Hi, we've got a new one. A research institute surveys a single ocean trench from a small ship, and it wants an underwater glider that goes right to the bottom, 11,000 m. It should fly on buoyancy, with a small auxiliary propeller for level legs. We'd build about four a year. A mission is 60 days (1,440 hours) and 1,200 km with no recharge, and their planning allows 5.8 W on average for everything aboard. It lives in salt water and on deck, 0 to 40 °C. The trench walls are steep, so it must be able to glide nearly on end, and it has to turn. At the surface its antenna must stand clear of the water to call the satellite.

If the main supply or the computer dies, it must still come up. Whatever brings it up must not go off on deck among the crew. They supply the sensors, all 24 V: a hydrophone (36 mm across, 27.9 mm spigot) that wants quiet water ahead of the nose, and a pumped CTD, a camera and an altimeter in 56 mm cans, each with two M5 threads 40 mm apart in its back. The ship's davit takes 300 kg, with the glider drained. The deck cradle is 4 m long and 1.7 m wide, and the glider goes in with everything fitted. Their lifting shackles have 19 mm pins.

We want to sell it at about 400,000 euros, so don't spend it on tooling for a handful of pieces. You know our sort of shop: general machining and grinding, sheet metal, welding, plastics and composites, printing, an electronics bench. Outside we can get castings, forgings, ceramics, rubber, moulding, foam and marine connectors.

## Design

## What 11,000 m and 60 days ask for

- Pressure: 1,050 kg/m³ × 9.81 × 11,000 m = 113 MPa.
- Energy: 5.8 W × 1,440 h = 8,350 Wh.
- Range: 30 dives of 40 km and 48 h make 1,200 km in 60 days. Each dive drops and climbs 22 km in all, a slope of about 29°.
- Weight: the glider must float neutral, so every heavy piece also costs foam. Foam of 0.65 kg/L lifts only 0.375 kg/L.

## Choices that the davit and the sea settle

| Question | Taken | Rejected | Why |
|---|---|---|---|
| Hull tube | silicon carbide, 300 × 13 wall, 63 kg | titanium | Titanium needs about 19 mm just to stay below yield: 118 kg for 1.6 m, which displaces only 116 kg. The extra 55 kg needs 147 L of foam, and the glider passes 400 kg |
| Cells | lithium primary, 21.4 kg | rechargeable | At about 200 Wh/kg they weigh 49 kg. With the foam for the extra 28 kg the glider comes to about 340 kg |
| Lift | oil pumped to an outside bladder | pumped sea water | Salt and grit would pass the high-pressure pump |
| Steering | battery packs that roll inside | rudder | A rudder needs another drive in the sea; the packs are aboard anyway |
| Thruster | oil-filled, at sea pressure | dry motor in the hull | The sea would push a 12 mm shaft inward with 113 × 113 mm² = 12.8 kN |

Two 800 mm cylinders and the domes hold everything that must stay dry. A third would bring the glider to about 4.4 m, too long for the cradle.

## Keeping the ceramic round and the domes whole

At the bore the ceramic carries 2 × 113 × 150² / (150² − 137²) = 1,360 MPa of compression; dense silicon carbide takes over 2,000. The wall also bends at the ribs, with an estimated 85 MPa of tension, to be confirmed before release. Ovalling is the danger: a long plain tube gives way near 410,000/4 × (13/143.5)³ = 76 MPa. So each cylinder has three ribs, 350 across and 6 wide, and a 372 mm middle ring joins the two. I estimate collapse at 155 MPa, to be tested.

The domes are titanium grade 5 with a 12.5 mm wall. At the inner face they carry 1.5 × 113 × 150³ / (150³ − 137.5³) = 740 MPa, against 830 MPa yield. The skirt blend is estimated at 820 MPa. That is slim: a proof test 2% over full depth would make the blend yield. Blend and wall must be thickened before release, though that adds weight at both ends.

The ceramic is never drilled; every cable to the outside passes a dome. Epoxy centres the ceramic in its titanium rings, and a clamped nitrile boot seals each joint, so a cracked bond shouldn't leak; a test with one must show it.

## A hull that is too stiff

Sea water is about 4.5% denser at the bottom. A rigid glider of 258 L would gain nearly 12 kg of lift there, and no 5 L tank can hold that down. Four bags with 15.4 L of silicone oil each lie round the ceramic and shrink with depth. This thin oil (0.65 cSt) flashes below 0 °C, so 62 L of it on deck is an open fire hazard: a safer oil must be found, and the buoyancy reworked. With the present oil the estimate is 1.1 kg heavy at 1,500 m and 1.7 kg light at the bottom.

The plastic skin shrinks too, by 1.25%. The shell is held in its middle, and each end slides 11 mm. The fairings are fast at one end, and screwed to a sliding collar at the other.

## Moving oil

The tank has a 220 mm bore and 132 mm of stroke: 5.0 L. A gear pump feeds a plunger pump of 0.1 cm³ a turn, which needs 113 × 0.1 / 2π = 1.8 N m before losses. Its geared motor gives 2.5 N m at 1,000 rpm.

A check valve holds the oil outside without power. The return valve's 3 mm seat is pressed shut by the sea, with 800 N at the bottom. At 300 m the sea presses with about 21 N, and the solenoid gives 30 N. So the glider starts its dives in the upper 300 m.

## Pitch and roll from the batteries

Two half-round packs ride on one carriage.

- **Pitch:** the carriage slides 60 mm each way. About 30 kg moves, so it needs 300 N on end; the Tr12 × 2 screw and its 1 N m gearmotor give 750 N. The screw locks itself.
- **Roll:** each pack's offset weight is about 0.54 kg m, or 5.3 N m at 90°. A 3 N m gearmotor through 20:80 teeth gives 11 N m. Stops allow 125° each way.
- **Gliding on end:** the packs give 1.08 kg m of righting moment; weight below and foam above give 0.72. Turned 120° each, in opposite directions, the packs leave 0.72 − 0.54 = 0.18 kg m, and the slide can stand the body up. One pack couldn't do this without rolling it.

Twist capsules carry the battery leads across the turning joints.

## Thruster

The frameless motor gives 0.8 N m at 700 rpm, 59 W, straight to a 220 mm propeller. A spring compensator keeps its oil 0.3 bar over the sea, so an ordinary lip seal, good for about 0.5 bar at this speed, is enough.

## Coming up when all else is dead

A 6.5 kg stainless weight hangs in a chute. A separate battery with a watchdog turns a half-moon shaft out of its stem, and a 170 N spring pushes it out however steeply the glider lies. That frees 5.7 kg in water; with the bladder empty at 1,500 m the glider is about 1.1 + 2.6 = 3.7 kg heavy. Friction on the shaft asks for about (170 + 64) N × 0.3 × 6 mm = 0.4 N m; the actuator has 5. On deck a pin through the chute and a groove in the weight holds it, whatever the latch does. Between recovery and the pin's return the watchdog could still fire, so a pressure switch on the boom closes the actuator's lead only at 0.3 bar, under 3 m of water. A dead glider that is too heavy to float soon sinks past that.

## Pieces for four gliders a year

The price rules out moulds. One plug per fairing half is the only special tool that we make; nearly all the rest is cut from stock or printed.

| Pieces | Material | Process and what it asks |
|---|---|---|
| Cylinders | silicon carbide | bought, ground |
| End and middle rings | titanium grade 5 | milled from rolled rings, seats ground |
| Domes | titanium grade 5 | turned from forged billets |
| Keepers, lifting straps | titanium grade 5 | laser-cut, so flat |
| Shell; jacket rings | HDPE (simplified: the real glider's shell is UHMW polyethylene) | sawn from extruded tube; milled |
| Fairings | ASA (simplified: glass laminate in the real glider) | vacuum-formed in halves, no undercuts |
| Fins, propeller, chute, brackets, seam strips | PA12 | sintered from powder |
| Wings | phenolic laminate | routed flat plate, 8 mm |
| Rails, boom, carriage plates, pack covers | aluminium 6061-T6 | milled |
| Thruster housing and cap, tank head and barrel, dome, nose and float posts | aluminium 6061-T6 | turned |
| Engine, stern and drive plates | aluminium 6061-T6 | laser-cut |
| Frame plates, tank piston, collars, spinner | acetal | milled or turned |
| Weight, latch shaft, propeller shaft | stainless steel 316 | turned |
| Valve block | steel 42CrMo4 | milled, drilled, valve bores reamed |
| Pack gears; drive pinions | aluminium 7075-T6; stainless steel 303 | hobbed |

Pumps, motors, valves, bearings, seals, foam, cells and connectors are bought. Two zinc anodes are to protect the metal outside that is in contact with them; whether 100 g each lasts 60 days must be worked out.

## Two modules that slide out

1. Bond cylinders and rings, and clamp the boots.
2. Strap on the oil bags, slide the shell over, and screw on the rails.
3. Slide in the buoyancy engine on the front dome, and the packs and electronics on the rear dome. Their cables meet in a blind-mate plug, 14 mm deep and 8 short of bottoming, since the hull shortens at depth.
4. Fit the nose foam and then the nose frame, the thruster, the weight in its chute and the tail foam, then fairings, fins, propeller and wings. Trim in a tank.

For service either module comes out on its dome.

## Check against the brief

| Target | Verdict |
|---|---|
| 11,000 m | not met yet: the dome margin is too slim for a proof test, so the domes must be thickened first, and then each hull tested. The keeper groove may crack after an estimated 1,900 full dives, so it needs regular crack tests |
| 60 days at 5.8 W | to be tested: 8,350 of 9,880 Wh, leaving 15% for cold and reserve |
| 1,200 km | to be tested |
| Level legs | not shown: the 5.8 W include only 10 minutes of thruster a dive. The buyer must say how long the legs are |
| 0 to 40 °C, salt water | not met yet: the bags' oil is a fire hazard on deck, so a safer one must be found. The rest is to be tested |
| Glide on end, turn | to be tested. Opposed packs past 90° are for under water only; at the surface the glider could roll over |
| Antenna clear | to be tested: estimated 0.3 m out, 45° nose down |
| Comes up by itself | to be tested. The release needs its reserve battery and its pressure switch; there is no corroding link behind them, and one must be added before release |
| Safe on deck | met while the pin is in. After recovery the watchdog stays armed until the main switch is off, even with the pin back; the pressure switch keeps the actuator dead meanwhile. That is to be tested after dives to 113 MPa, and a test must show that the switch never blocks the release at depth |
| Sensors | fit met: M5 screws 40 mm apart; hydrophone on a 28 mm bore, its tip 380 mm ahead of the nose. How quiet the water is there is to be tested. They get the batteries' 25.2 V unregulated; the buyer must confirm that they take it |
| 300 kg | met: about 265 kg with oil, summed by piece, though above my 236 kg budget. Thicker domes and another oil will change it, so it must be summed again |
| 4 × 1.7 m cradle | met: 3.56 × 1.52 m |
| 19 mm shackle pins | met: 22 mm eyes, clear of the skin. The 4 mm cast line has a 6 mm hole of its own beside the front eye, as only 3 mm is left beside the pin. Both straps are cut alike |
| Four a year | tooling met: one forming plug per fairing half, no moulds of our own. Shop hours and delivery times aren't worked out yet |
| 400,000 euros | not costed: quotes for ceramic, titanium and foam are needed first; stock sizes, formed fairings and printed pieces serve it |

design.py (build123d, millimetres) builds the pieces and their assembly, and ends with product, the parts list, where each made piece names the folder of its shop programs. Its other words: bodies: what moves as one, the first standing still; joins: how the copies of a body hold; joints: a tree, each at 0 in the pose drawn; stops: copies that meet at the end of a range; couples: gears, screws, belts and cables; cables: drawn only; order: each copy with the way it comes from, and how far; show: about six seconds of the product at work; stands: false if it is held, hung or bolted down; yearly: how many are made in a year; spec: the ratings, loads, sizes and flows of such a product; drives: what moves each axis; balances: it walks, flies, swims or balances; unit: two parts of one bought reducer or screw. Part 1 of 5:

FILE: design.py
"""Full-ocean-depth underwater glider with an auxiliary propeller.

In the hull's frame x runs from nose to tail, y to starboard, and x = 0 is the middle joint; HULL sets it with the nose
toward -y. Round pieces and plates are built about their own z with y upward; aft() and fore() lay them along the hull.
"""

from functools import cache
from math import acos, asin, atan, cos, degrees, hypot, pi, radians, sin, sqrt, tan

from build123d import *


# ---------------------------------------------------------------------------------------------- sizes
# Screws: thread lock on the dry ones and on the thruster's, insulating paste on the other wet ones
PITCH = {3: 0.5, 4: 0.7, 5: 0.8, 6: 1, 8: 1.25, 10: 1.5}
CLEAR = {3: 3.4, 4: 4.5, 5: 5.5, 6: 6.6, 8: 9, 10: 10.5}
CAP_HEAD = {3: (5.5, 2.5), 4: (7, 3), 5: (8.5, 4), 6: (10, 5), 8: (13, 6)}  # ISO 4762: head, key
BUTTON_HEAD = {3: (5.7, 1.65, 2), 4: (7.6, 2.2, 2.5), 5: (9.5, 2.75, 3)}  # ISO 7380: head, height, key
LOCK_NUT = {5: (8, 4.7, 6.2), 6: (10, 5.2, 7), 10: (16, 8.4, 11.4)}  # ISO 7040: flats, hexagon, height
GLAND = {1.5: (1.2, 2), 2: (1.6, 2.7), 3: (2.4, 4), 5.33: (4.6, 6.2)}  # cord of an O-ring or X-ring: depth and width of its gland
LEAD_IN = 20  # degrees of a cone that squeezes an O-ring or leads a bearing on
BACKUP_T, WASHER_T, BONDED_SEAL_T = 1.4, 1.6, 1.5  # back-up ring's room in a gland; ISO 7089 M6; bonded seal M16
SEAT_GRIP, PIN_GRIP, BUSH_GRIP = 0.015, 0.025, 0.04  # how tight outer bearing rings, dowels and bushes sit
INSERT_D, INSERT_L = 6, 8  # heat-set M5 inserts in the sintered pieces
DIAGONALS, AXES = (45, 135, 225, 315), (0, 90, 180, 270)

# Skin
AXIS_Z = 400
HULL_D, SKIN, SHELL_WALL = 390, 4, 3
HULL_R = HULL_D / 2
SHELL_END, SHELL_PLAY, TAIL_PLAY, SEAM = 880, 3, 2, 0.5  # the plastic skin grows by 0.3% in the sun, and shrinks by 1.25% at full depth
NOSE_TIP, NOSE_FULL, NOSE_ARC = -1555, -1130, 695
TAIL_FULL, TAIL_ARC, TAIL_CONE, TAIL_TIP = 905, 700, 22, 1410
FAIRING_SCREW_X, FAIRING_SCREW_ANGLES = 892, (12, 64, 116, 168, 192, 244, 296, 348)
NOSE_SCREW_X, TAIL_SCREW_X = -1545, 1390
STRIP_T, STRIP_H, STRIP_END, STRIP_SCREW_Z = 10, 40, 15, 11
STRIP_SCREW_X = {"nose": (-1390, -1240, -1090), "tail": (1085, 1240)}
HATCH_D, VENT_D, NOSE_VENT_X, TAIL_VENT_X = 70, 12, -1180, 935
LINE_HOLE_X, LINE_ANGLE = -1270, 222

# Pressure hull
TUBE_D, TUBE_BORE, TUBE_L = 300, 274, 800
RIB_D, RIB_W, RIB_FILLET, RIB_EDGE, RIB_PITCH = 350, 6, 10, 2, 200  # three light ribs a tube: the wall bends little over each, 85 MPa of tension at full depth
MIDDLE_D, MIDDLE_WEB = 372, 14  # ribs and middle ring keep the hull round up to 155 MPa
FLANGE_D, FLANGE_T, FLANGE_PCD = 340, 16, 324
RECESS, RING_WEB, RING_LIP, LIP_D, BOND, GASKET_T = 14, 21, 28, 307, 0.2, 1
BOOT_D, BOOT_ENDS, BAND_Z, BAND_W, BAND_T, BAND_BITE, BAND_LOCK = 313, (-14, 18), (-12, 6), 9, 0.7, 0.7, 2  # from a lip's end toward the ceramic
KEEPER_ANGLES, POST_ANGLES = (0, 60, 120, 180, 240, 300), (30, 150, 210, 330)
HOLDING_PCD, HOLDING_ANGLES = 344, (25, 65, 115, 155, 205, 245, 295, 335)
TUBE_X, RING_SEAT = MIDDLE_WEB / 2 + GASKET_T, RECESS + RING_WEB
RING_X = TUBE_X + TUBE_L + GASKET_T + RING_SEAT  # outer face of each end ring
RIM_X, RIB_X = RING_X - RECESS, TUBE_X + TUBE_L / 2
SPIGOT_D, SPIGOT_LEAD, SEAL_Z = TUBE_D - 0.2, 0.8, 6
DOME_H, DOME_WALL, SKIRT, SKIRT_BORE, SKIRT_BLEND = 172, 12.5, 18, 266, 110
DOME_FLAT, FLAT_FILLET, BOSS_D, BOSS_FILLET = 132, 40, 140, 60
POLE_X, FLAT_X = RIM_X + DOME_H, RIM_X + DOME_FLAT
KEEPER_T, KEEPER_ROOT, KEEPER_ARC, JACK_ANGLES = 4, 295.2, 72, (-45, 45)
KEEPER_FILLET, KEEPER_GAP = 1.5, 1  # the groove lies in the path of the end load: its corners are round, and the keeper stands off its floor
KEEPER_PLAY = 0.2, 0.8  # in its groove, toward the rim and toward the pole; at full depth the second closes by 0.25
PORT_D, PORT_PITCH, PORT_PCD, PORT_TAIL, POST_PCD = 16, 1.5, 110, DOME_H - DOME_FLAT + 2, 112
FRONT_PORTS, REAR_PORTS, REAR_POSTS = (250, 290), (45, 135, 180, 0), (70, 110, 225, 315)  # rear: thruster, antenna, vacuum, release; all clear of the chute
GUIDE_AT, GUIDE_HEX, GUIDE_L, GUIDE_STUD, GUIDE_PIN, GUIDE_CONE = (0, FLANGE_PCD / 2), 17, POLE_X - RING_X, 15, 34, 8
STRAP_T, STRAP_W, STRAP_CENTRE, STRAP_SLOT, STRAP_ANODE_AT = 12, 50, 30, (20, 90), (0, 126)
EYE_Z, EYE_D = 215, 22  # the eye stands clear of the skin, so that a shackle's pin goes in
CAST_HOLE_AT, CAST_HOLE_D = (-17, 198), 6  # the cast line's own hole leaves the eye free for the pin
HATCH_X = POLE_X + STRAP_T / 2

# Oil jacket
JACKET_D, JACKET_WEB, JACKET_RIM, JACKET_LEAD, RIM_BORE = HULL_D - 2 * SKIN - 0.2, 32, 77, 4, 350
JACKET_X, JACKET_ANGLES, JACKET_SINK, NOTCH_W = RING_X - FLANGE_T, (52, 128, 232, 308), 9, 78
SHELL_BORE = HULL_D - 2 * SHELL_WALL  # 2.2 over the rings and 4 over the bags: room for the extruded tube's wall and ovality
BAG_D, WEBBING_W, WEBBING_T, WEBBING_Z = SHELL_BORE - 4, 25, 1, (50, 150, 250, 350)

# Rails and wings
RAIL_W, RAIL_H, RAIL_MITRE, RAIL_SINK = 22, 20, 30, 8
RAIL_IN = HULL_R + SEAM
RAIL_OUT = RAIL_IN + RAIL_W
RAIL_GROOVES, RAIL_GROOVE = ((-780, -30), (30, 380)), 12  # they lighten the rail ahead of the wing
PAD_L, PAD_W, PAD_T, PAD_R, PAD_PITCH, PAD_ROOM = 30, 18, 10, 3, 16, (4, 12)  # room in the shell's slot, inboard and outboard
SEAT_Y, SEAT_W, SEAT_BOSS, SEAT_EAR, SEAT_ANGLES = RAIL_IN - PAD_T, 76, 36, 20, (-10, 10)
PAD_X = JACKET_X - JACKET_WEB / 2
RAIL_SCREW_X, RAIL_COUNTERBORE = [end * PAD_X + side * PAD_PITCH / 2 for end in (-1, 1) for side in (-1, 1)], {8: 14, 6: 11}
SPAN, WING_T, WING_EDGE = 1520, 8, 3
WING_ROOT, WING_TIP, WING_CORNERS = (420, 620), (660, 830), (90, 40)
TONGUE_X, TONGUE_Y, TONGUE_R = (410, 622), RAIL_IN + 6, 6
ROOT_PLATE_T, ROOT_PLATE_Y, ROOT_PLATE_MARGIN = 3, 450, 7
RAIL_BOLTS = [(x, RAIL_OUT - 7.5) for x in (440, 490, 540, 590)]
WING_BOLTS = [(470, 245), (595, 245), (548, 420), (668, 420)]

# Fins: height, leading edge, trailing edge, thickness
FIN_ROWS = [(40, 1099, 1384, 28), (110, 1124, 1382, 26), (180, 1149, 1380, 24), (250, 1175, 1377, 20), (310, 1197, 1374, 17),
            (345, 1212, 1371, 14), (372, 1230, 1365, 12), (390, 1252, 1353, 9), (400, 1280, 1332, 5)]
SPAR_D, SPAR_X, SPAR_HALF, SPAR_SCREW_Z, FIN_SEAT = 14, (1215, 1262), 215, 185, 9.5
POD_Z, POD_D, POD_X, ANTENNA_STEM, ANTENNA_END = 385, 30, (1232, 1385), (16, 40), 1600
BEACON_Z, BEACON_D, BEACON_L, BEACON_SCREW, POD_SEAT = 325, 28, 150, 20, 12
COAX_X, COAX_Y, COAX_BEND, COAX_GROOVE, COAX_PLUG_D, COAX_PLUG_Z, FINGER_ROOM = 1290, 2, 30, 4, 14, (105, 158), (34, 34)

# Nose
COLLAR_D, COLLAR_FRONT, COLLAR_SEAT, COLLAR_BACK = 88, -1580, -1530, -1522
STALK_D, STALK_BORE, STALK_END, HYDROPHONE_L = 36, 28, -1880, 80
BULKHEAD_X, BULKHEAD_T, BULKHEAD_D, BULKHEAD_W = -1240, 12, 350, 330
CTD_AT, CAMERA_AT, ALTIMETER_AT, CANISTER_AT = (48, 78), (-48, -78), (48, -78), (-48, 78)
SENSOR_D, SENSOR_L, SENSOR_SCREWS, SENSOR_HOLE = 56, 106, 20, 64
LOOK_ANGLE, LOOK_FROM, SHELF_T, BRACKET_FOOT = 65, (48, 59), 12, (-32, 38)
CTD_L, INTAKE_D, INTAKE_Z, INTAKE_H, INTAKE_HOLE = 140, 16, 118, 92, 30
BULKHEAD_WINDOWS = [(0, 125), (-105, 25), (105, 25), (-105, -25), (105, -25)]
BLADDER_X, BLADDER_D, BLADDER_T, STEM_D, CLIP_X, CLIP_W = -1095, 270, 64, 20, -1071, 9
TRIM_D, TRIM_T, TRIM_COUNT, NOSE_TRIM_AT, TAIL_TRIM_X = 50, 10, 2, (0, -135), 1170
SADDLE_X, SADDLE_Z, SADDLE_ARCH, SADDLE_FLAP = (-1208, -908), 28, (-1072, 300), (144, -68)
NOSE_POST_D, SADDLE_CHANNEL, SADDLE_SLOT = 14, (-1042, 40, 174), (18, 14.4)  # the slots let the foam shrink across its posts

# Tail
BOOM_END, BOOM_W, BOOM_H, BOOM_FLANGE_W, BOOM_FLANGE_T, BOOM_FILLET = 1290, 32, 50, 72, 10, 6.5
BOOM_X = POLE_X + STRAP_T
BOOM_FRONT_SCREWS = [(y, z) for y in (-28, 28) for z in (-15, 15)]
BOOM_REAR_SCREWS = [(y, z) for y in (-27, 27) for z in (-10, 10)]
WEIGHT_X, WEIGHT_D, WEIGHT_H, WEIGHT_STEM, WEIGHT_STUD = 1080, 102, 118, 16, 18  # 6.5 kg with its stem
WEIGHT_TOP_D, WEIGHT_TAPER = 86, 50  # the taper lets it tip out of the chute without jamming when the glider stands on end
CHUTE_D, CHUTE_BORE, CHUTE_FLOOR, CHUTE_SINK = WEIGHT_D + 12, WEIGHT_D + 4, 10, 5.5
CHUTE_SCREWS = [(x, y) for x in (-36, 36) for y in (-9, 9)]
SPRING_WIRE, SPRING_D, SPRING_COILS, SPRING_FREE, SPRING_L, SPRING_SEAT = 3, 42, 12, 230, 60, 4  # 170 N as fitted
OVERTRAVEL = 1.5  # pushed home, the weight stops on the chute's floor so far past its seat, and the latch turns freely
FLOOR_Z = -BOOM_H / 2 - CHUTE_FLOOR
WEIGHT_TOP, SPRING_Z = FLOOR_Z - OVERTRAVEL, FLOOR_Z - SPRING_L
LATCH_D, LATCH_OFFSET, LATCH_HEAD, LATCH_HEAD_T, LATCH_BUSH_D, LATCH_BUSH_L = 12, 10.5, 18, 5, 14, 8
LATCH_X, FOOT_SCREWS, ANODE_X = WEIGHT_X + LATCH_OFFSET, 27, 1170
ARMING_X, ARMING_D, ARMING_H = 1043, 20, 24  # pressure switch in the release's lead, between the boom's screws and the actuator's foot
SAFETY_X, SAFETY_Z, SAFETY_D, SAFETY_GRIP, SAFETY_HANDLE, SAFETY_BOSS, SAFETY_HOLE = WEIGHT_X + 49, -130, 8, 80, 85, 18, 40
SAFETY_PULL, SAFETY_ROOT, SAFETY_GROOVE = 160, 88, 11
SAFETY_WALL = SAFETY_Z + SAFETY_D / 2 + 0.5 - SAFETY_GROOVE - WEIGHT_TOP  # lower wall of the weight's groove; the upper one lies 0.5 over the pin
FLOAT_X, FLOAT_Y, FLOAT_SEAT, FLOAT_INSET, FLOAT_GAP = (908, 1275), 28, 22, 6, 3
FLOAT_BORE, FLOAT_CHANNEL, FLOAT_WINDOW, FLOAT_FOOT_X, FLOAT_FOOT = (1058, 150), 104, (1006, 1116, 52), 1138, (22, 30)
THRUSTER_D, THRUSTER_L, PORT_FLAT, PORT_FLAT_W = 72, TAIL_TIP - BOOM_END, 34.5, 20
TAIL_COLLAR_X, TAIL_COLLAR_LAND = 1368, 6
STATOR_D, STATOR_Z, STATOR_L, ROTOR_BORE = 50, 44, 40, 15
NOSE_BEARING_Z, CAP_SPIGOT, CAP_L, CAP_D, CAP_PCD, HOSE_Z = 20, 20, 30, 84, 64, 36
HUB_D, HUB_Z, HUB_L, DRIVE_PIN_Z, SPINNER_L, SPINNER_THREAD = 50, 154, 50, 157, 60, 26
PROP_D, PROP_PITCH, PROP_TURN = 220, 170, 135
BLADE_ROWS = [(18, 34, 12), (40, 44, 9), (62, 50, 6.5), (84, 46, 5), (100, 35, 3.5), (PROP_D / 2, 20, 2.4)]  # radius, chord, thickness

# Chassis
HEX, ROD_PCD, SHORT_ROD, LONG_ROD, ROD_STUD = 13, 250, 150, 200, 20
PLATE_D, PLATE_T, GUIDE_D, GUIDE_LEAD = 270, 6, TUBE_BORE - 1, 4
DOME_PLATE_X = 822  # inboard face of the plate on each dome
DOME_POST = FLAT_X - DOME_PLATE_X - PLATE_T
DRIVE_PLATE_X = DOME_PLATE_X - SHORT_ROD - PLATE_T
FRAME_T = 20
FRAME_X = DRIVE_PLATE_X - LONG_ROD - FRAME_T

# Buoyancy engine
BLOCK_L, BLOCK_W, BLOCK_T = 112, 56, 50
BLOCK_SCREWS = [(0, -19), (0, 19)]
PUMP_Y, PUMP_SCREWS, PUMP_W, PUMP_BODY, PUMP_L, PUMP_SINK = 32, 34, 46, 40, 44, 11
BELL_D, BELL_FLANGE, BELL_SINK, BELL_SIGHT = 58, 6, 7.5, 8
BELL_L = FLAT_X - BLOCK_T - PUMP_BODY - DOME_PLATE_X
GALLERY_Z, FEED_Y, FEED_Z, TANK_PORT = 34, -10, 44, 25
VALVE_THREAD_D, VALVE_BORE, NOSE_BORE, VALVE_STEP, VALVE_L = 16, 12, 10, 35, 45  # M16 x 1.5 cartridges with two sealed steps
VALVE_CORE_L, VALVE_MOUTH = 13, 13.4  # the cone under the thread is wider than the O-ring, 12.6 as it stands in its groove
VALVE_SEAL_Z, NOSE_SEAL_Z, VALVE_SEAT_Z, VALVE_SEAT_D = -18, -41.5, -34, 3
PIPE_DROP, PIPE_BEND, FITTING_H, FILTER_L, PIPE_SOCKET = 76, 18, 14, 40, 8
POPPET_LIFT, COUPLING_X, COUPLING_L, COUPLING_SET_Z = 1.5, -862, 28, 5
SERVO_Y = 95
TANK_X, HEAD_T, HEAD_SPIGOT = -DOME_PLATE_X + SHORT_ROD, 8, 14
TANK_BORE, TANK_D, TANK_STROKE, TANK_END_T, TANK_REGISTER = 220, 226, 132, 10, 3  # 5 litres
TANK_END_X = TANK_X + HEAD_T + LONG_ROD
PISTON_L, PISTON_CROWN = LONG_ROD + TANK_REGISTER - HEAD_SPIGOT - TANK_STROKE, 8
PISTON_SEAL_Z, PISTON_CORD, BARREL_LEAD = 14, 5.33, 1.5  # X-ring AS568-370
SUCTION_AT, FILL_AT, RELIEF_AT = (TANK_PORT, -PIPE_DROP), (0, 96), (-25, 76)  # the pumps draw from the bottom; air gathers at the fill valve, and is bled there
PISTON_X = TANK_X + HEAD_T + HEAD_SPIGOT + TANK_STROKE / 2
NOTCH_AT, NOTCH_D = (0, 131), 30
# Plug and socket meet as the two modules slide in, 14 deep and 8 short of bottoming: the hull shortens by 3.1 at full depth, and the stack strays by 2 at most
DOCK_AT, DOCK_D, DOCK_PLUG_L, DOCK_SOCKET_L, DOCK_SPIGOT, DOCK_CONE = (-50, 72), 36, 25, 35, 22, 4

# Attitude module
STROKE, PACK_RANGE, BUFFER_D, BUFFER_L = 60, 125, 25, 40
SHAFT_D, SHAFT_BORE, SLEEVE_D, SLEEVE_BORE, BUSH_D, BUSH_L, SLEEVE_PCD = 30, 26, 50, 32, 34, 30, 42
SHAFT_FIT, SHAFT_FLAT, SHAFT_FLAT_W, SHAFT_SEAT = 0.04, 14.5, 10, 14  # f7 in ISO 2795 bushes, which close to 30 in their H7 seats
SLEEVE_FIT, SLEEVE_WAIST, SLEEVE_LAND = 0.04, 40, 5  # g6 once hard anodised; each land runs so far past its bearing
PACK_BEARING = (SLEEVE_D, 65, 7, 55)  # 6810: bore, outside, width, inner ring
PACK_R, PACK_HUB_D, PACK_TOP, PACK_FLARE, COVER_T, COVER_SEAT = 131, 104, 8, 15, 8, 5
CELL_D, BLOCK_H, BLOCKS, CELL_RINGS = 33, 64, 4, ((113, 12, 18), (79.5, 8, 26), (46, 5, 45))  # IEC R20 cells; each ring: radius, count, degrees apart
TIE_D, TIE_FIT, TIE_SEAT, TIE_PCD, TIE_ANGLES = 8, 0.04, 3, 249, (180, 234, 306, 360)
SKID_Y, SKID_W, SKID_T, SKID_RAMP, SKID_SINK = PACK_R - 0.3, 12, 4, 30, 7.3
COVER_WINDOW_D, COVER_WINDOW_PCD, COVER_WINDOW_ANGLES = 46, 180, (205, 243, 297, 335)
MODULE, GEAR_TEETH, PINION_TEETH, GEAR_T, GEAR_PCD, BACKLASH = 1.5, 80, 20, 10, 84, 0.08
CENTRES = MODULE * (GEAR_TEETH + PINION_TEETH) / 2
PINION_HUB_D, PINION_HUB_L, SENSOR_ANGLE = 20, 10, 144
LEAD_R, LEAD_HOLE, STOP_R, PIN_D, PIN_L = 43, 14, 108, 6, 24
PIN_HOLE, DRIVE_PIN_HOLE = PIN_D - PIN_GRIP, 4 - PIN_GRIP
MID_SPACER, END_SPACER, CARRIAGE_T, CARRIAGE_D, SLEEVE_PILOT = 4, 20, 8, 236, 3
CELLS_Z = MID_SPACER / 2 + PACK_BEARING[2] - COVER_SEAT + COVER_T
COVER_Z = CELLS_Z + BLOCKS * BLOCK_H
OUTER_BEARING_Z = COVER_Z + COVER_T - COVER_SEAT
CARRIAGE_Z = OUTER_BEARING_Z + PACK_BEARING[2] + END_SPACER
CARRIAGE_OUT = CARRIAGE_Z + CARRIAGE_T
FRAME_Z = CARRIAGE_OUT + STROKE + BUFFER_L
FRAME_OUT, CARRIAGE_X = FRAME_Z + FRAME_T, FRAME_X - FRAME_Z
MOTOR_D, MOTOR_L, MOTOR_PILOT, MOTOR_PCD, MOTOR_SHAFT, MOTOR_SHAFT_D, SENSOR_SHAFT_D = 36, 120, 22, 28, 29, 8, 6
PUMP_MOTOR_D, PUMP_MOTOR_L, FEED_MOTOR_D, FEED_MOTOR_L, PUMP_PILOT, PUMP_MOTOR_PCD = 52, 120, 48, 46, 30, 40
SCREW_AT, SLIDE_SENSOR_AT, BUFFER_AT = (0, -85), (60, -65), (-60, -65)
SCREW_D, SCREW_LEAD, SCREW_L, NUT_D, NUT_PCD, NUT_FLANGE_T = 12, 2, 170, 18, 26, 5  # Tr12 x 2
NUT_TUBE_D, NUT_TUBE_L = 34, 174
NUT_X = CARRIAGE_X + CARRIAGE_OUT + NUT_TUBE_L
HOUSING_D, HOUSING_L, HOUSING_PCD, HOUSING_COUPLING = 56, 60, 46, 26
HOUSING_X = DRIVE_PLATE_X - HOUSING_L
HUB_FLANGE_T, HUB_H, HUB_SET_Z = 6, 24, 15
FRAME_WINDOWS, FRAME_WINDOW_D = [(-82, 22), (82, 22)], 66
GEAR_FACE_Z = COVER_Z + COVER_T + GEAR_T
CAPSULE_D, CAPSULE_BORE, CAPSULE_H, CAPSULE_WALL = 112, 57, CARRIAGE_Z - GEAR_FACE_Z, 1.5

# Electronics
TRAY_Z, TRAY_W, TRAY_T, TRAY_LIP = -22, 200, 2, 26
TRAY_SCREWS = [(-70, TRAY_Z - 17), (70, TRAY_Z - 17)]
TRAY_X = DRIVE_PLATE_X - LONG_ROD / 2
BOARD_L, BOARD_W, BOARD_T, BOARD_X, STANDOFF, STANDOFF_D = 110, 150, 1.6, 30, 10, 4.2
BOARD_HOLES = [(x, y) for x in (-49, 0, 49) for y in (-69, 69)] + [(-49, 0), (49, 0)]
SOCKETS = {"supply": (44, 52), "pack 1": (-42, 48), "pack 2": (-42, 19), "pitch": (-42, -20), "engine": (-42, -48),
           "nose": (-14, -66), "slide": (-18, 66), "modem": (44, -50), "stern": (44, -20), "watchdog": (44, 18)}
UNIT_L, UNIT_W, UNIT_EAR = 60, 48, 3  # one footprint for all cased electronic units
UNIT_SCREWS = [(-UNIT_L / 2 - 6, 0), (UNIT_L / 2 + 6, 0)]
SWITCH_AT, MODEM_AT, RESERVE_AT, THRUSTER_SERVO_AT, COMPASS_AT = (0, 100), (-82, 10), (82, 10), (0, 98), (-95, 0)
LEAK_AT, LEAK_D, LEAK_L = (0, -129), 10, 12  # a probe on the keel at each dome, where water gathers in the dive and in the climb


# --------------------------------------------------------------------------------------------- places
HULL = Pos(0, 0, AXIS_Z) * Rot(0, 0, 90)
OVER = Rot(0, 180, 0)  # turned end for end, y still upward
UPRIGHT = Rot(0, 0, 90)
SIDES = (HULL, HULL * Rot(180, 0, 0))  # starboard and port, or upper and lower


def aft(x, y=0, z=0):
    """A frame on or beside the hull's axis whose z points to the tail."""
    return HULL * Location(Plane((x, y, z), x_dir=(0, 1, 0), z_dir=(1, 0, 0)))


def fore(x, y=0, z=0):
    """The same with z toward the nose."""
    return aft(x, y, z) * OVER


def ends(x):
    """Frames at -x and x that point out of the hull."""
    return fore(-x), aft(x)


def circle(d, angles, z=0):
    return [Pos(d / 2 * cos(radians(a)), d / 2 * sin(radians(a)), z) for a in angles]


def spots(points, z=0):
    return [Pos(x, y, z) for x, y in points]


def radial(r, z, angle):
    """A frame at radius r whose z points away from the piece's own z axis."""
    return Rot(0, 0, angle) * Pos(r, 0, z) * Rot(0, 90, 0)


def within(frames, places):
    return [frame * place for frame in frames for place in places]


def nose_r(x, inset=0):
    return HULL_R - NOSE_ARC + sqrt((NOSE_ARC - inset) ** 2 - min(x - NOSE_FULL, 0) ** 2)


def tail_knee(inset=0):
    """Where the tail's arc runs into its cone: radius and x."""
    arc, a = TAIL_ARC - inset, radians(TAIL_CONE)
    return HULL_R - TAIL_ARC + arc * cos(a), TAIL_FULL + arc * sin(a)


def tail_r(x, inset=0):
    r, knee = tail_knee(inset)
    if x > knee:
        return r - (x - knee) * tan(radians(TAIL_CONE))
    return HULL_R - TAIL_ARC + sqrt((TAIL_ARC - inset) ** 2 - max(x - TAIL_FULL, 0) ** 2)


def on_skin(x, angle):
    """A frame on the outside of a fairing, z along its normal; the angle runs from starboard over the top."""
    r = nose_r if x < 0 else tail_r
    lean = degrees(atan((r(x - 0.1) - r(x + 0.1)) / 0.2))
    return Rot(angle - 90, 0, 0) * Pos(x, 0, r(x)) * Rot(0, lean, 0)


def beside_seam(x, side, half):
    """A frame on the skin over a seam strip, to starboard or port, on the upper or lower half."""
    angle = half * degrees(asin(STRIP_SCREW_Z / (nose_r if x < 0 else tail_r)(x)))
    return on_skin(x, angle if side > 0 else 180 - angle)


RING_SCREWS = {end: [on_skin(side * FAIRING_SCREW_X, a) for a in FAIRING_SCREW_ANGLES] for end, side in (("nose", -1), ("tail", 1))}
COLLAR_SCREWS = {end: [on_skin(x, a) for a in DIAGONALS] for end, x in (("nose", NOSE_SCREW_X), ("tail", TAIL_SCREW_X))}
SEAM_SCREWS = {(end, half): [beside_seam(x, side, half) for side in (1, -1) for x in places] for half in (-1, 1) for end, places in STRIP_SCREW_X.items()}
BULKHEAD, BULKHEAD_FRONT = fore(BULKHEAD_X), fore(BULKHEAD_X - BULKHEAD_T)
PACKS = (fore(CARRIAGE_X), aft(CARRIAGE_X))
MOTOR_AT, SENSOR_AT = circle(2 * CENTRES, (90, SENSOR_ANGLE))
STOP_LAG = 2 * degrees(asin(PIN_D / 2 / STOP_R))
STOP_ANGLES = (270 - PACK_RANGE - STOP_LAG, 270 + PACK_RANGE + STOP_LAG)
BRACKETS = spots([CAMERA_AT, ALTIMETER_AT]) + [Pos(*CANISTER_AT) * Rot(0, 0, 180)]
LOOK = Pos(0, *LOOK_FROM) * Rot(LOOK_ANGLE, 0, 0)  # a unit on its bracket: it looks straight down in the glide
CTD, (CAMERA, ALTIMETER, CANISTER) = BULKHEAD_FRONT * Pos(*CTD_AT), within([BULKHEAD_FRONT], within(BRACKETS, [LOOK]))
INTAKE = Pos(0, 0, INTAKE_Z) * Rot(-90, 0, 0)
UNIT_FOOT = spots([(-SENSOR_SCREWS, 0), (SENSOR_SCREWS, 0)])
PUMPS = spots([(-PUMP_Y, 0), (PUMP_Y, 0)])  # plunger pump, gear pump
PUMP_BOLTS = circle(PUMP_SCREWS * sqrt(2), DIAGONALS)
SERVOS = [Pos(y, 0) * UPRIGHT for y in (-SERVO_Y, SERVO_Y)]
CAVITIES = [radial(BLOCK_L / 2, GALLERY_Z, a) for a in (180, 0)]  # check valve, return valve
FEED_ENDS = [Pos(0, FEED_Y) * radial(BLOCK_L / 2, FEED_Z, a) for a in (180, 0)]
TANK_PORT_AT = Pos(TANK_PORT, 0) * radial(BLOCK_W / 2, GALLERY_Z, 270)
LATCH_AT = Pos(LATCH_X, BOOM_W / 2, 0) * Rot(-90, 0, 0)
COMPENSATOR_AT = Pos(WEIGHT_X, 0, BOOM_H / 2)
CHUTE_BOLTS = within([Pos(WEIGHT_X, 0, -BOOM_H / 2) * OVER], spots(CHUTE_SCREWS))
FOOT = spots([(-FOOT_SCREWS, 0), (FOOT_SCREWS, 0)])
SAFETY_AT = Pos(SAFETY_X, SAFETY_GRIP / 2, SAFETY_Z) * Rot(-90, 0, 0)
FLOAT_FOOT_AT = Pos(FLOAT_FOOT_X, BOOM_W / 2, 0) * Rot(-90, 0, 0)
TAIL_TRIM_AT = Pos(TAIL_TRIM_X, 0, -BOOM_H / 2) * OVER
DOCK_SCREWS = spots([(-10, 0), (10, 0)])
ANODE_AT = Pos(ANODE_X, -BOOM_W / 2, 0) * Rot(90, 0, 0)
ARMING_AT = Pos(ARMING_X, BOOM_W / 2, 0) * Rot(-90, 0, 0)
SPAR_LOCKS = [Pos(x, -BOOM_W / 2, 0) * Rot(90, 0, 0) for x in SPAR_X]
FIN_SCREWS = [Pos(x, -FIN_SEAT, SPAR_SCREW_Z) * Rot(90, 0, 0) for x in SPAR_X]
BEACON_SCREW_AT = Pos(POD_X[1] - BEACON_SCREW, -POD_SEAT, BEACON_Z) * Rot(90, 0, 0)
*RAIL_SCREWS, MIDDLE_SCREW = [Pos(x, RAIL_OUT - RAIL_SINK, 0) * Rot(-90, 0, 0) for x in (*RAIL_SCREW_X, 0)]
SEAT_BOLTS = circle(FLANGE_PCD, SEAT_ANGLES)
BOTH_SIDES = (Rot(0, 0, 0), Rot(0, 0, 180))
JACKET_BOLTS = within(circle(FLANGE_PCD, JACKET_ANGLES, JACKET_SINK - JACKET_WEB), [OVER])
FLOAT_BOLTS = [Pos(FLOAT_X[0] + FLOAT_SEAT, at.position.X, at.position.Y) * Rot(0, 90, 0) for at in circle(FLANGE_PCD, POST_ANGLES[::3])]
SKID_AT = Pos(0, -SKID_Y, CELLS_Z - COVER_T / 2) * Rot(90, 0, 0) * UPRIGHT  # x runs from the screw in the inner cover to the outer one
SKID_SCREWS = spots([(0, 0), (COVER_Z + COVER_T - CELLS_Z, 0)], SKID_T)


# ------------------------------------------------------------------------------------------- features
def profile(*corners, plane=Plane.XZ):
    """Half the section of a round piece. Each corner is (diameter, z); a third number is the radius of the arc that reaches it."""
    with BuildSketch(plane) as half:
        with BuildLine():
            for a, b in zip(corners, (*corners[1:], corners[0])):
                start, end = (a[0] / 2, a[1]), (b[0] / 2, b[1])
                RadiusArc(start, end, b[2]) if len(b) == 3 else Line(start, end)
        make_face()
    return half.sketch


def tube(d, bore, z0, z1, edge=0.0, mouth=0.0):
    """The section of a plain ring, with chamfers on its outer edges and on the mouths of its bore."""
    outer = [(d - 2 * edge, z0), (d, z0 + edge), (d, z1 - edge), (d - 2 * edge, z1)] if edge else [(d, z0), (d, z1)]
    inner = [(bore + 2 * mouth, z1), (bore, z1 - mouth), (bore, z0 + mouth), (bore + 2 * mouth, z0)] if mouth else [(bore, z1), (bore, z0)]
    return profile(*outer, *inner)


def groove(d, root, z, width):
    """Cuts a groove from z on, between the diameters d and root."""
    revolve(tube(max(d, root), min(d, root), z, z + width), Axis.Z, mode=Mode.SUBTRACT)


def lead_in(step):
    """The length of a lead-in cone that rises by step a side."""
    return step / tan(radians(LEAD_IN))


def gland(face, z, cord, inside=False, backup=0):
    """Cuts the groove for an O-ring at z that seals on the diameter face; backup: the side of z on which a back-up ring lies."""
    depth, width = GLAND[cord]
    groove(face, face + (2 * depth if inside else -2 * depth), z - width / 2 + min(backup, 0) * BACKUP_T, width + abs(backup) * BACKUP_T)


class Sunk(BasePartObject):
    """A hole sunk along -z from each current location, in steps of (diameter, depth); clear starts it above a curved face."""

    def __init__(self, *steps, clear=0.0):
        bores = [Solid.make_cylinder(d / 2, depth + clear, Plane.XY.offset(-depth)) for d, depth in steps]
        super().__init__(bores[0].fuse(*bores[1:]) if bores[1:] else bores[0], mode=Mode.SUBTRACT)


class Tapped(Sunk):
    """A blind metric thread; the core hole goes three pitches deeper, or to core."""

    def __init__(self, d, depth, pitch=None, core=None, clear=0.0):
        pitch = pitch or PITCH[d]
        super().__init__((d, depth), (round(d - pitch + 0.001, 1), core or depth + 3 * pitch), clear=clear)


def hexagon(flats, z=0):
    with BuildSketch(Plane.XY.offset(z)) as six:
        RegularPolygon(flats / 2, 6, major_radius=False)
    return six.sketch


def teeth(count):
    """The outline of an involute spur gear of 20 degrees, one tooth on +x."""
    pitch_r, angle = MODULE * count / 2, radians(20)
    base, root, tip = pitch_r * cos(angle), pitch_r - 1.25 * MODULE, pitch_r + MODULE

    def flank(r, side, tooth):
        roll = acos(min(base / r, 1))
        half = (pi * MODULE / 2 - BACKLASH) / (2 * pitch_r) + tan(angle) - angle - (tan(roll) - roll)
        turn = 2 * pi * tooth / count + side * half
        return r * cos(turn), r * sin(turn)

    radii, rim = (max(base, root), pitch_r, tip), []
    for k in range(count):
        for side in (-1, 1):
            rim.append(Edge.make_three_point_arc(*[flank(r, side, k) for r in radii]))
            if root < base:
                rim.append(Edge.make_line(flank(root, side, k), flank(base, side, k)))
        rim.append(Edge.make_three_point_arc(flank(tip, -1, k), flank(tip, 0, k), flank(tip, 1, k)))
        rim.append(Edge.make_three_point_arc(flank(root, 1, k), flank(root, 0, k + 0.5), flank(root, -1, k + 1)))
    with BuildSketch() as outline:
        add(Face(Wire(rim)))
    return outline.sketch


ON_BASE = (Align.CENTER, Align.CENTER, Align.MIN)
ALONG_HULL = Plane((0, 0, 0), x_dir=(0, 1, 0), z_dir=(0, 0, -1))  # a profile's z lies along X


# -------------------------------------------------------------------------------------- pressure hull
FLANGE_THREADS = [(8, circle(FLANGE_PCD, KEEPER_ANGLES + POST_ANGLES) + within(BOTH_SIDES, SEAT_BOLTS)), (6, circle(FLANGE_PCD, JACKET_ANGLES)), (10, [Pos(*GUIDE_AT)])]


def socket_lip(seat):
    """The outline of the lip round a cylinder's end, from its outer top edge in to the bore."""
    top, socket = seat + GASKET_T + RING_LIP, TUBE_D + 2 * BOND
    return (LIP_D, top - 1), (LIP_D - 2, top), (socket + 1, top), (socket, top - 0.5), (socket, seat), (TUBE_BORE, seat)


@cache
def make_end_ring():
    """Bedded in epoxy on a ceramic cylinder, whose measured diameter sets the socket; a boot seals the joint. z = 0 is the flange's face.
    The dome's seal lies in the flange, which carries none of the end load."""
    with BuildPart() as ring:
        revolve(profile((TUBE_D + 2, 0), (FLANGE_D, 0), (FLANGE_D, FLANGE_T), (LIP_D, FLANGE_T), *socket_lip(RING_SEAT), (TUBE_BORE, RECESS),
                        (TUBE_D, RECESS), (TUBE_D, 1)), Axis.Z)
        gland(SPIGOT_D, SEAL_Z, 3, inside=True, backup=1)
        for d, places in FLANGE_THREADS:
            with Locations(*places):
                Hole(d / 2)
    return ring.part


@cache
def make_middle_ring():
    """A deep frame, bonded between the two cylinders; the flats on its rim carry the middle of each rail."""
    seat = MIDDLE_WEB / 2
    half = [(MIDDLE_D, seat), (LIP_D, seat), *socket_lip(seat)]
    with BuildPart() as ring:
        revolve(profile(*half, *[(d, -z) for d, z in half[::-1]]), Axis.Z)
        Box(2 * SEAT_Y, MIDDLE_D + 2, MIDDLE_D, mode=Mode.INTERSECT)
        with Locations(*circle(HOLDING_PCD, HOLDING_ANGLES)):  # they hold it on the mill
            Hole(CLEAR[6] / 2)
        with Locations(*[radial(SEAT_Y, 0, a) for a in (0, 180)]):
            Tapped(6, 13)
    return ring.part


def dome_section():
    """Hemisphere with a thick skirt and a flat boss at the pole, each blended into the wall; z = 0 is the rim."""
    outer, inner = TUBE_D / 2, TUBE_D / 2 - DOME_WALL
    above = lambda r, d: SKIRT + sqrt(r * r - d * d / 4)
    on_sphere = lambda r, d: (d, above(r, d))
    boss_blend, skirt_blend = BOSS_D + 2 * BOSS_FILLET, SKIRT_BORE - 2 * SKIRT_BLEND  # the circles on which the blends' centres lie
    boss_d = boss_blend - 2 * sqrt(BOSS_FILLET ** 2 - (above(outer + BOSS_FILLET, boss_blend) - DOME_H + 1) ** 2)
    flat_d = 2 * sqrt((inner - FLAT_FILLET) ** 2 - (DOME_FLAT - FLAT_FILLET - SKIRT) ** 2)
    return profile((SKIRT_BORE, 0), (SPIGOT_D - 2 * SPIGOT_LEAD, 0), (SPIGOT_D, lead_in(SPIGOT_LEAD)), on_sphere(outer, SPIGOT_D),
                   (*on_sphere(outer, boss_blend * outer / (outer + BOSS_FILLET)), -outer), (boss_d, DOME_H - 1, BOSS_FILLET), (boss_d - 2, DOME_H), (0, DOME_H),
                   (0, DOME_FLAT), (flat_d, DOME_FLAT), (*on_sphere(inner, flat_d * inner / (inner - FLAT_FILLET)), FLAT_FILLET),
                   (*on_sphere(inner, skirt_blend * inner / (inner - SKIRT_BLEND)), inner), (SKIRT_BORE, above(inner - SKIRT_BLEND, skirt_blend), SKIRT_BLEND))


def dome(ports, posts):
    """Its strap goes over the guide post of the end ring, which keys it upright."""
    with BuildPart() as cap:
        revolve(dome_section(), Axis.Z)
        groove(TUBE_D, KEEPER_ROOT, RECESS - KEEPER_PLAY[0], KEEPER_T + sum(KEEPER_PLAY))
        fillet(edges().filter_by(GeomType.CIRCLE).filter_by(lambda e: abs(2 * e.radius - KEEPER_ROOT) < 0.01), KEEPER_FILLET)
        with Locations(*circle(PORT_PCD, ports, DOME_H)):  # M16 x 1.5 penetrator ports
            Tapped(PORT_D, 20, PORT_PITCH, core=DOME_H - DOME_FLAT)
        with Locations(*within(circle(POST_PCD, posts, DOME_FLAT), [OVER])):
            Tapped(8, 16)
        with Locations(*spots(BOOM_FRONT_SCREWS, DOME_H)):
            Tapped(6, 15)
    return cap.part


@cache
def make_front_dome():
    with BuildPart() as cap:
        add(dome(FRONT_PORTS, DIAGONALS))
        with Locations((0, 0, DOME_H)):  # oil port
            Sunk((PORT_D, 20), (PORT_D - PORT_PITCH, 24), (4, DOME_H - DOME_FLAT))
        with Locations(*within(spots(BLOCK_SCREWS, DOME_FLAT), [OVER])):
            Tapped(8, 16)
    return cap.part


@cache
def make_rear_dome():
    with BuildPart() as cap:
        add(dome(REAR_PORTS, REAR_POSTS))
        with Locations((0, 0, DOME_H)):  # port of the pressure sensor
            Tapped(PORT_D, 20, PORT_PITCH, core=DOME_H - DOME_FLAT)
    return cap.part


@cache
def make_lifting_strap():
    """Rises from a dome's pole to the hatch in the fairing; a spreader bar lifts the glider by both. The slot lets the sea in to the pole."""
    with BuildPart() as strap:
        with BuildSketch():
            RectangleRounded(BOOM_FLANGE_W, BOOM_H, 4)
            with Locations((0, EYE_Z / 2)):
                SlotCenterToCenter(EYE_Z, STRAP_W, rotation=90)
            fillet(vertices().filter_by(lambda v: abs(abs(v.X) - STRAP_W / 2) + abs(v.Y - BOOM_H / 2) < 0.01), 3)
            for places, d in [([(0, 0)], STRAP_CENTRE), (BOOM_FRONT_SCREWS, CLEAR[6]), ([STRAP_ANODE_AT], 6), ([GUIDE_AT], CLEAR[10]), ([(0, EYE_Z)], EYE_D), ([CAST_HOLE_AT], CAST_HOLE_D)]:
                with Locations(*places):
                    Circle(d / 2, mode=Mode.SUBTRACT)
            with Locations((0, STRAP_SLOT[1] / 2)):
                SlotCenterToCenter(STRAP_SLOT[1], STRAP_SLOT[0], rotation=90, mode=Mode.SUBTRACT)
        extrude(amount=STRAP_T)
    return strap.part


def stud(d, length):
    """The section of a threaded stud under z = 0, with its relief."""
    relief = d - 1.6 * PITCH[d]
    return profile((0, -length), (relief, -length), (d, (d - relief) / 2 - length), (d, -2.5), (relief, -2.5), (relief, 0), (0, 0))


@cache
def make_guide_post():
    """Stands on the end ring. Its pin finds the strap 20 before the blind plug mates, and it stays the strap against the pull of the cast line."""
    tip = GUIDE_L + GUIDE_PIN
    with BuildPart() as post:
        extrude(hexagon(GUIDE_HEX), GUIDE_L)
        revolve(stud(10, GUIDE_STUD), Axis.Z)
        revolve(profile((0, GUIDE_L), (10, GUIDE_L), (10, tip - GUIDE_CONE), (4, tip), (0, tip)), Axis.Z)
    return post.part


KEEPER_HOLES = (-60, -30, 0, 30, 60)


@cache
def make_dome_keeper():
    """Enters the groove in a dome's skirt and holds the dome on its end ring. Keeper screws in its two tapped holes jack the dome out."""
    inner, outer = KEEPER_ROOT / 2 + KEEPER_GAP, FLANGE_D / 2 + 0.5
    with BuildPart() as keeper:
        with BuildSketch():
            Circle(outer)
            Circle(inner, mode=Mode.SUBTRACT)
            Polygon((0, 0), *[p.position for p in circle(4 * outer, (-KEEPER_ARC, 0, KEEPER_ARC))], align=None, mode=Mode.INTERSECT)
            fillet(vertices().filter_by(lambda v: abs(v.Y) > 1), 3)
            with Locations(*circle(FLANGE_PCD, KEEPER_HOLES)):
                Circle(CLEAR[8] / 2, mode=Mode.SUBTRACT)
            with Locations(*circle(FLANGE_PCD, JACK_ANGLES)):
                Circle(8 / 2, mode=Mode.SUBTRACT)
        extrude(amount=KEEPER_T)
    return keeper.part


# ----------------------------------------------------------------------------------------- oil jacket
@cache
def make_jacket_ring():
    """Carries shell and fairing; z = 0 bears on the back of the end ring's flange. The side notches take the rail seats, the others vent and drain."""
    with BuildPart() as ring:
        revolve(tube(JACKET_D, LIP_D + 0.3, -JACKET_WEB, JACKET_RIM, edge=JACKET_LEAD), Axis.Z)
        Cylinder(RIM_BORE / 2, JACKET_RIM, align=ON_BASE, mode=Mode.SUBTRACT)
        with Locations((0, 0, -JACKET_WEB)), PolarLocations(FLANGE_PCD / 2, 4):
            Box(SEAT_W, NOTCH_W, JACKET_WEB, align=ON_BASE, mode=Mode.SUBTRACT)
        with Locations(*JACKET_BOLTS):
            Sunk((CLEAR[6], JACKET_WEB))
            Sunk((13, 0), clear=JACKET_SINK)
        with Locations(*[radial(JACKET_D / 2, FAIRING_SCREW_X - JACKET_X, a) for a in FAIRING_SCREW_ANGLES]):
            Sunk((5, 24))
    return ring.part


SLOT_X = PAD_X - PAD_L / 2 - PAD_ROOM[0], PAD_X + PAD_L / 2 + PAD_ROOM[1]


@cache
def make_shell():
    """The pale, free-flooding skin over the oil bags. The rails' spacers hold its middle; its ends slide on the jacket rings, 11 each at full depth."""
    with BuildPart() as shell:
        revolve(tube(HULL_D, SHELL_BORE, SHELL_PLAY - SHELL_END, SHELL_END - SHELL_PLAY), Axis.Z)
        with Locations(*[radial(HULL_R, 0, a) for a in (0, 180)]):
            Sunk((PAD_W + 0.5, 2 * SKIN))
        with BuildSketch(Plane.YZ):
            with Locations(*[(0, end * sum(SLOT_X) / 2) for end in (-1, 1)]):
                RectangleRounded(PAD_W + 1, SLOT_X[1] - SLOT_X[0], PAD_R + 0.5)
        extrude(amount=HULL_D, both=True, mode=Mode.SUBTRACT)
    return shell.part


# ------------------------------------------------------------------------------------------- fairings
def nose_body(inset, front=NOSE_TIP + SEAM, back=-SHELL_END - SEAM):
    """The solid that lies inset under the nose's skin."""
    d = 2 * (HULL_R - inset)
    with BuildPart() as body:
        revolve(profile((0, front), (2 * nose_r(front, inset), front), (d, NOSE_FULL, inset - NOSE_ARC), (d, back), (0, back), plane=ALONG_HULL), Axis.X)
    return body.part


def tail_body(inset, front=SHELL_END + SEAM, back=TAIL_TIP - TAIL_PLAY):
    """The solid that lies inset under the tail's skin."""
    d, (r, knee) = 2 * (HULL_R - inset), tail_knee(inset)
    with BuildPart() as body:
        revolve(profile((0, front), (d, front), (d, TAIL_FULL), (2 * r, knee, inset - TAIL_ARC), (2 * tail_r(back, inset), back), (0, back), plane=ALONG_HULL), Axis.X)
    return body.part


def upright(x, side):
    """A frame on the crown or keel of a fairing for a hole that goes straight up or down."""
    return Rot(90 - 90 * side, 0, 0) * Pos(x, 0, (nose_r if x < 0 else tail_r)(x))


def in_view(unit):
    """A frame on the nose, straight ahead of a unit on its bracket."""
    return HULL.inverse() * unit * Pos(0, 0, SENSOR_L + 22)


# The openings of each half: frame, diameter. Those under the fins lie 2 aft of what passes them, as the fairing shrinks forward
OPENINGS = {
    ("nose", 1): [(upright(-HATCH_X, 1), HATCH_D), (upright(NOSE_VENT_X, 1), VENT_D), (in_view(CANISTER), SENSOR_HOLE),
                  (HULL.inverse() * CTD * INTAKE * Pos(0, 0, INTAKE_H - 25), INTAKE_HOLE)],
    ("nose", -1): [(in_view(CAMERA), SENSOR_HOLE), (in_view(ALTIMETER), SENSOR_HOLE), (on_skin(LINE_HOLE_X, LINE_ANGLE), 24),
                   (upright(-HATCH_X, -1), 2 * VENT_D), (upright(NOSE_VENT_X, -1), 2 * VENT_D)],
    ("tail", 1): [(upright(HATCH_X, 1), HATCH_D), (upright(TAIL_VENT_X, 1), 3 * VENT_D), (upright(WEIGHT_X, 1), 32), (upright(COAX_X + 2, 1), COAX_PLUG_D + 8),
                  *[(upright(x + 2, 1), SPAR_D + 6) for x in SPAR_X]],
    ("tail", -1): [(upright(TAIL_VENT_X, -1), 2 * VENT_D), (upright(WEIGHT_X, -1), CHUTE_D + 2),
                   (on_skin(SAFETY_X, degrees(asin(SAFETY_Z / tail_r(SAFETY_X, SKIN / 2)))), SAFETY_HOLE),
                   *[(upright(x + 2, -1), SPAR_D + 6) for x in SPAR_X]],
}


def fairing_holes(end, side):
    screws = RING_SCREWS[end] + COLLAR_SCREWS[end] + SEAM_SCREWS[end, side]
    return OPENINGS[end, side] + [(at, CLEAR[6]) for at in screws if at.position.Z * side > 0]


def fairing(end, side):
    """A free-flooding half shell, fast at the jacket ring; its far end is on a sliding collar."""
    body = nose_body if end == "nose" else tail_body
    with BuildPart() as half:
        add(body(0))
        add(body(SKIN), mode=Mode.SUBTRACT)
        split(bisect_by=Plane.XY.offset(side * SEAM / 2), keep=Keep.TOP if side > 0 else Keep.BOTTOM)
        for at, d in fairing_holes(end, side):
            with Locations(at):
                Sunk((d, 1.2 * d + 2 * SKIN), clear=d)
    return half.part


@cache
def make_upper_nose_fairing():
    return fairing("nose", 1)


@cache
def make_lower_nose_fairing():
    return fairing("nose", -1)


@cache
def make_upper_tail_fairing():
    return fairing("tail", 1)


@cache
def make_lower_tail_fairing():
    return fairing("tail", -1)

def seam_strip(end):
    """Lies behind the seam, and is screwed to both halves of a fairing; built to starboard."""
    body, inset, places = nose_body if end == "nose" else tail_body, SKIN + 0.1, STRIP_SCREW_X[end]
    with BuildPart() as strip:
        add(body(inset))
        add(body(inset + STRIP_T), mode=Mode.SUBTRACT)
        with Locations(((places[0] + places[-1]) / 2, HULL_R, 0)):
            Box(places[-1] - places[0] + 2 * STRIP_END, HULL_D, STRIP_H, mode=Mode.INTERSECT)
        with Locations(*[beside_seam(x, 1, half) for x in places for half in (-1, 1)]):
            Sunk((INSERT_D, 2 * STRIP_T))
    return strip.part


@cache
def make_nose_seam_strip():
    return seam_strip("nose")


@cache
def make_tail_seam_strip():
    return seam_strip("tail")


# ------------------------------------------------------------------------------------- wings and fins
def wing_edges(y):
    """The x of the leading and the trailing edge at this distance from the axis."""
    share = (y - RAIL_OUT) / (SPAN / 2 - RAIL_OUT)
    return [root + share * (tip - root) for root, tip in zip(WING_ROOT, WING_TIP)]


@cache
def make_rail_seat():
    """Screwed to the back of an end ring's flange, at z = 0; its flat takes the pad under a rail's end."""
    with BuildPart() as seat:
        with BuildSketch():
            with Locations((SEAT_Y / 2, 0)):
                Rectangle(SEAT_Y, SEAT_W)
            Circle(LIP_D / 2 + 0.2, mode=Mode.SUBTRACT)
        extrude(amount=-JACKET_WEB)
        with Locations(*[(FLANGE_PCD / 2, side * (SEAT_BOSS + SEAT_W) / 2, -SEAT_EAR - JACKET_WEB / 2) for side in (-1, 1)]):
            Box(SEAT_W, SEAT_W, JACKET_WEB, mode=Mode.SUBTRACT)
        with Locations(*SEAT_BOLTS):
            Hole(CLEAR[8] / 2)
        with Locations(*[radial(SEAT_Y, x - JACKET_X, 0) for x in RAIL_SCREW_X[2:]]):
            Tapped(8, 19)
    return seat.part


@cache
def make_rail_pad():
    """Stands in a slot of the shell, so that the rail is screwed down on metal, clear of the shell."""
    with BuildPart() as pad:
        with BuildSketch():
            RectangleRounded(PAD_L, PAD_W, PAD_R)
            with GridLocations(PAD_PITCH, 0, 2, 1):
                Circle(CLEAR[8] / 2, mode=Mode.SUBTRACT)
        extrude(amount=PAD_T)
    return pad.part


@cache
def make_rail_spacer():
    with BuildPart() as spacer:
        revolve(tube(PAD_W, CLEAR[6], 0, PAD_T, edge=0.5), Axis.Z)
    return spacer.part


@cache
def make_side_rail():
    """Lies on all three titanium rings, and ties them together with the hull's vacuum; a tongue as thick as the wing takes the root plates."""
    back = RAIL_W * tan(radians(RAIL_MITRE))
    with BuildPart() as rail:
        with BuildSketch():
            Polygon((-SHELL_END, RAIL_IN), (SHELL_END, RAIL_IN), (SHELL_END - back, RAIL_OUT), (back - SHELL_END, RAIL_OUT), align=None)
        extrude(amount=RAIL_H / 2, both=True)
        with BuildSketch(Plane.XZ.offset(-TONGUE_Y)):
            with Locations(*[(sum(TONGUE_X) / 2, side * (WING_T + RAIL_H) / 2) for side in (-1, 1)]):
                RectangleRounded(TONGUE_X[1] - TONGUE_X[0], RAIL_H, TONGUE_R)
        extrude(amount=-RAIL_W, mode=Mode.SUBTRACT)
        with BuildSketch(Plane.XZ.offset(-RAIL_IN)):
            for start, end in RAIL_GROOVES:
                with Locations(((start + end) / 2, 0)):
                    SlotCenterToCenter(end - start, RAIL_GROOVE)
        extrude(amount=-RAIL_GROOVE, mode=Mode.SUBTRACT)
        with Locations(*RAIL_BOLTS):
            Hole(CLEAR[5] / 2)
        for d, places in ((8, RAIL_SCREWS), (6, [MIDDLE_SCREW])):
            with Locations(*places):
                Sunk((CLEAR[d], RAIL_W))
                Sunk((RAIL_COUNTERBORE[d], 0), clear=RAIL_SINK)
    return rail.part


@cache
def make_wing():
    """A flat swept plate with round edges."""
    root, tip = RAIL_OUT + SEAM, SPAN / 2
    with BuildPart() as wing:
        with BuildSketch():
            Polygon(*[(x, root) for x in wing_edges(root)], *[(x, tip) for x in wing_edges(tip)[::-1]], align=None)
            for x, radius in zip(WING_TIP, WING_CORNERS):
                fillet(vertices().sort_by_distance((x, tip, 0))[0], radius)
        extrude(amount=WING_T / 2, both=True)
        fillet([e for e in edges().filter_by(Plane.XY) if e.center().Y > root + 1], WING_EDGE)
        with Locations(*WING_BOLTS):
            Hole(CLEAR[5] / 2)
    return wing.part


@cache
def make_root_plate():
    """One above and one below clamp the wing to the rail's tongue."""
    inner, outer = TONGUE_Y + 1, ROOT_PLATE_Y
    (a, b), (d, c) = wing_edges(inner), wing_edges(outer)
    with BuildPart() as plate:
        with BuildSketch():
            Polygon((a + ROOT_PLATE_MARGIN, inner), (b - ROOT_PLATE_MARGIN, inner), (c - ROOT_PLATE_MARGIN, outer), (d + ROOT_PLATE_MARGIN, outer), align=None)
            fillet(vertices(), 6)
            with Locations(*RAIL_BOLTS, *WING_BOLTS):
                Circle(CLEAR[5] / 2, mode=Mode.SUBTRACT)
        extrude(amount=ROOT_PLATE_T)
    return plate.part


def foil(z, lead, trail, thick):
    """A symmetric four-digit section with a blunt trailing edge."""
    shares = (0.015, 0.06, 0.15, 0.3, 0.5, 0.75, 1)
    half = lambda s: 5 * thick * (0.2969 * sqrt(s) - 0.126 * s - 0.3516 * s ** 2 + 0.2843 * s ** 3 - 0.1036 * s ** 4) + 0.8 * s
    side = [(lead + s * (trail - lead), half(s)) for s in shares]
    with BuildSketch(Plane.XY.offset(z)) as outline:
        with BuildLine():
            Spline(*side[::-1], (lead, 0), *[(x, -y) for x, y in side])
            Line((trail, -half(1)), side[-1])
        make_face()
    return outline.sketch


@cache
def make_lower_fin():
    """Stands on two spars; built pointing up."""
    with BuildPart() as fin:
        loft([foil(*row) for row in FIN_ROWS])
        add(tail_body(-0.3), mode=Mode.SUBTRACT)
        with Locations(*[(x, 0, SPAR_HALF + 2) for x in SPAR_X]):
            Sunk((SPAR_D + 0.3, SPAR_HALF))
        with Locations(*FIN_SCREWS):
            Sunk((CLEAR[4], FIN_SEAT))
            Sunk((8.4, 0), clear=10)
    return fin.part


@cache
def make_upper_fin():
    """The same fin, with pods for antenna and beacon. The antenna's lead and its connector are laid into an open, flooded groove on the starboard side."""
    (front, back), (stem_d, stem_l), seat = POD_X, ANTENNA_STEM, COAX_PLUG_D + 0.3
    with BuildPart() as pod:
        revolve(profile((0, front), (8, front), (POD_D, front + 45, -100), (POD_D, back - 3), (POD_D - 6, back), (0, back), plane=ALONG_HULL), Axis.X)
    with BuildPart() as fin:
        add(make_lower_fin())
        with Locations((0, 0, POD_Z), (0, 0, BEACON_Z)):
            add(pod.part)
            with Locations(Pos(back, 0, 0) * Rot(0, 90, 0)):
                Sunk((stem_d + 0.3, stem_l))
        with Locations(BEACON_SCREW_AT):
            Sunk((CLEAR[4], POD_SEAT))
            Sunk((8.4, 0), clear=10)
        with Locations((COAX_X, COAX_Y, COAX_PLUG_Z[1])):
            Sunk((seat, COAX_PLUG_Z[1]))
        with BuildSketch(Plane.XZ):
            with BuildLine():
                FilletPolyline((COAX_X, 0), (COAX_X, POD_Z), (back, POD_Z), radius=COAX_BEND)
            trace(line_width=COAX_GROOVE)
        extrude(amount=-POD_D, mode=Mode.SUBTRACT)
        with BuildSketch(Plane.XZ.offset(-COAX_Y)):  # the connector lies open above the skin, with room for two fingers at its plug
            with Locations((COAX_X, COAX_PLUG_Z[1] / 2)):
                Rectangle(seat, COAX_PLUG_Z[1])
            with Locations((COAX_X, COAX_PLUG_Z[0] + FINGER_ROOM[1] / 2)):
                RectangleRounded(*FINGER_ROOM, 10)
        extrude(amount=-POD_D, mode=Mode.SUBTRACT)
    return fin.part


@cache
def make_fin_spar():
    with BuildPart() as spar:
        Cylinder(SPAR_D / 2, 2 * SPAR_HALF)
        with Locations(*[radial(SPAR_D / 2, side * SPAR_SCREW_Z, 90) for side in (-1, 1)]):
            Sunk((4, SPAR_D))
    return spar.part


# ----------------------------------------------------------------------------------------------- nose
def spacer_rod(length, stud_d, stud_l):
    """A hexagon with a stud under z = 0 and an M6 thread in its far end."""
    with BuildPart() as rod:
        extrude(hexagon(HEX), length)
        revolve(stud(stud_d, stud_l), Axis.Z)
        with Locations((0, 0, length)):
            Tapped(6, 17)
    return rod.part


NOSE_POST = -BULKHEAD_X - RING_X - KEEPER_T


@cache
def make_nose_post():
    """Round, so that it turns in the nose float; a tommy bar tightens it."""
    with BuildPart() as post:
        revolve(profile((0, 0), (NOSE_POST_D, 0), (NOSE_POST_D, NOSE_POST), (0, NOSE_POST)), Axis.Z)
        revolve(stud(8, 19), Axis.Z)
        with Locations((0, 0, NOSE_POST)):
            Tapped(6, 17)
        with Locations(radial(NOSE_POST_D / 2, NOSE_POST - 26, 90)):
            Sunk((5, NOSE_POST_D))
    return post.part


def hub_pcd(bore):
    return bore + 25
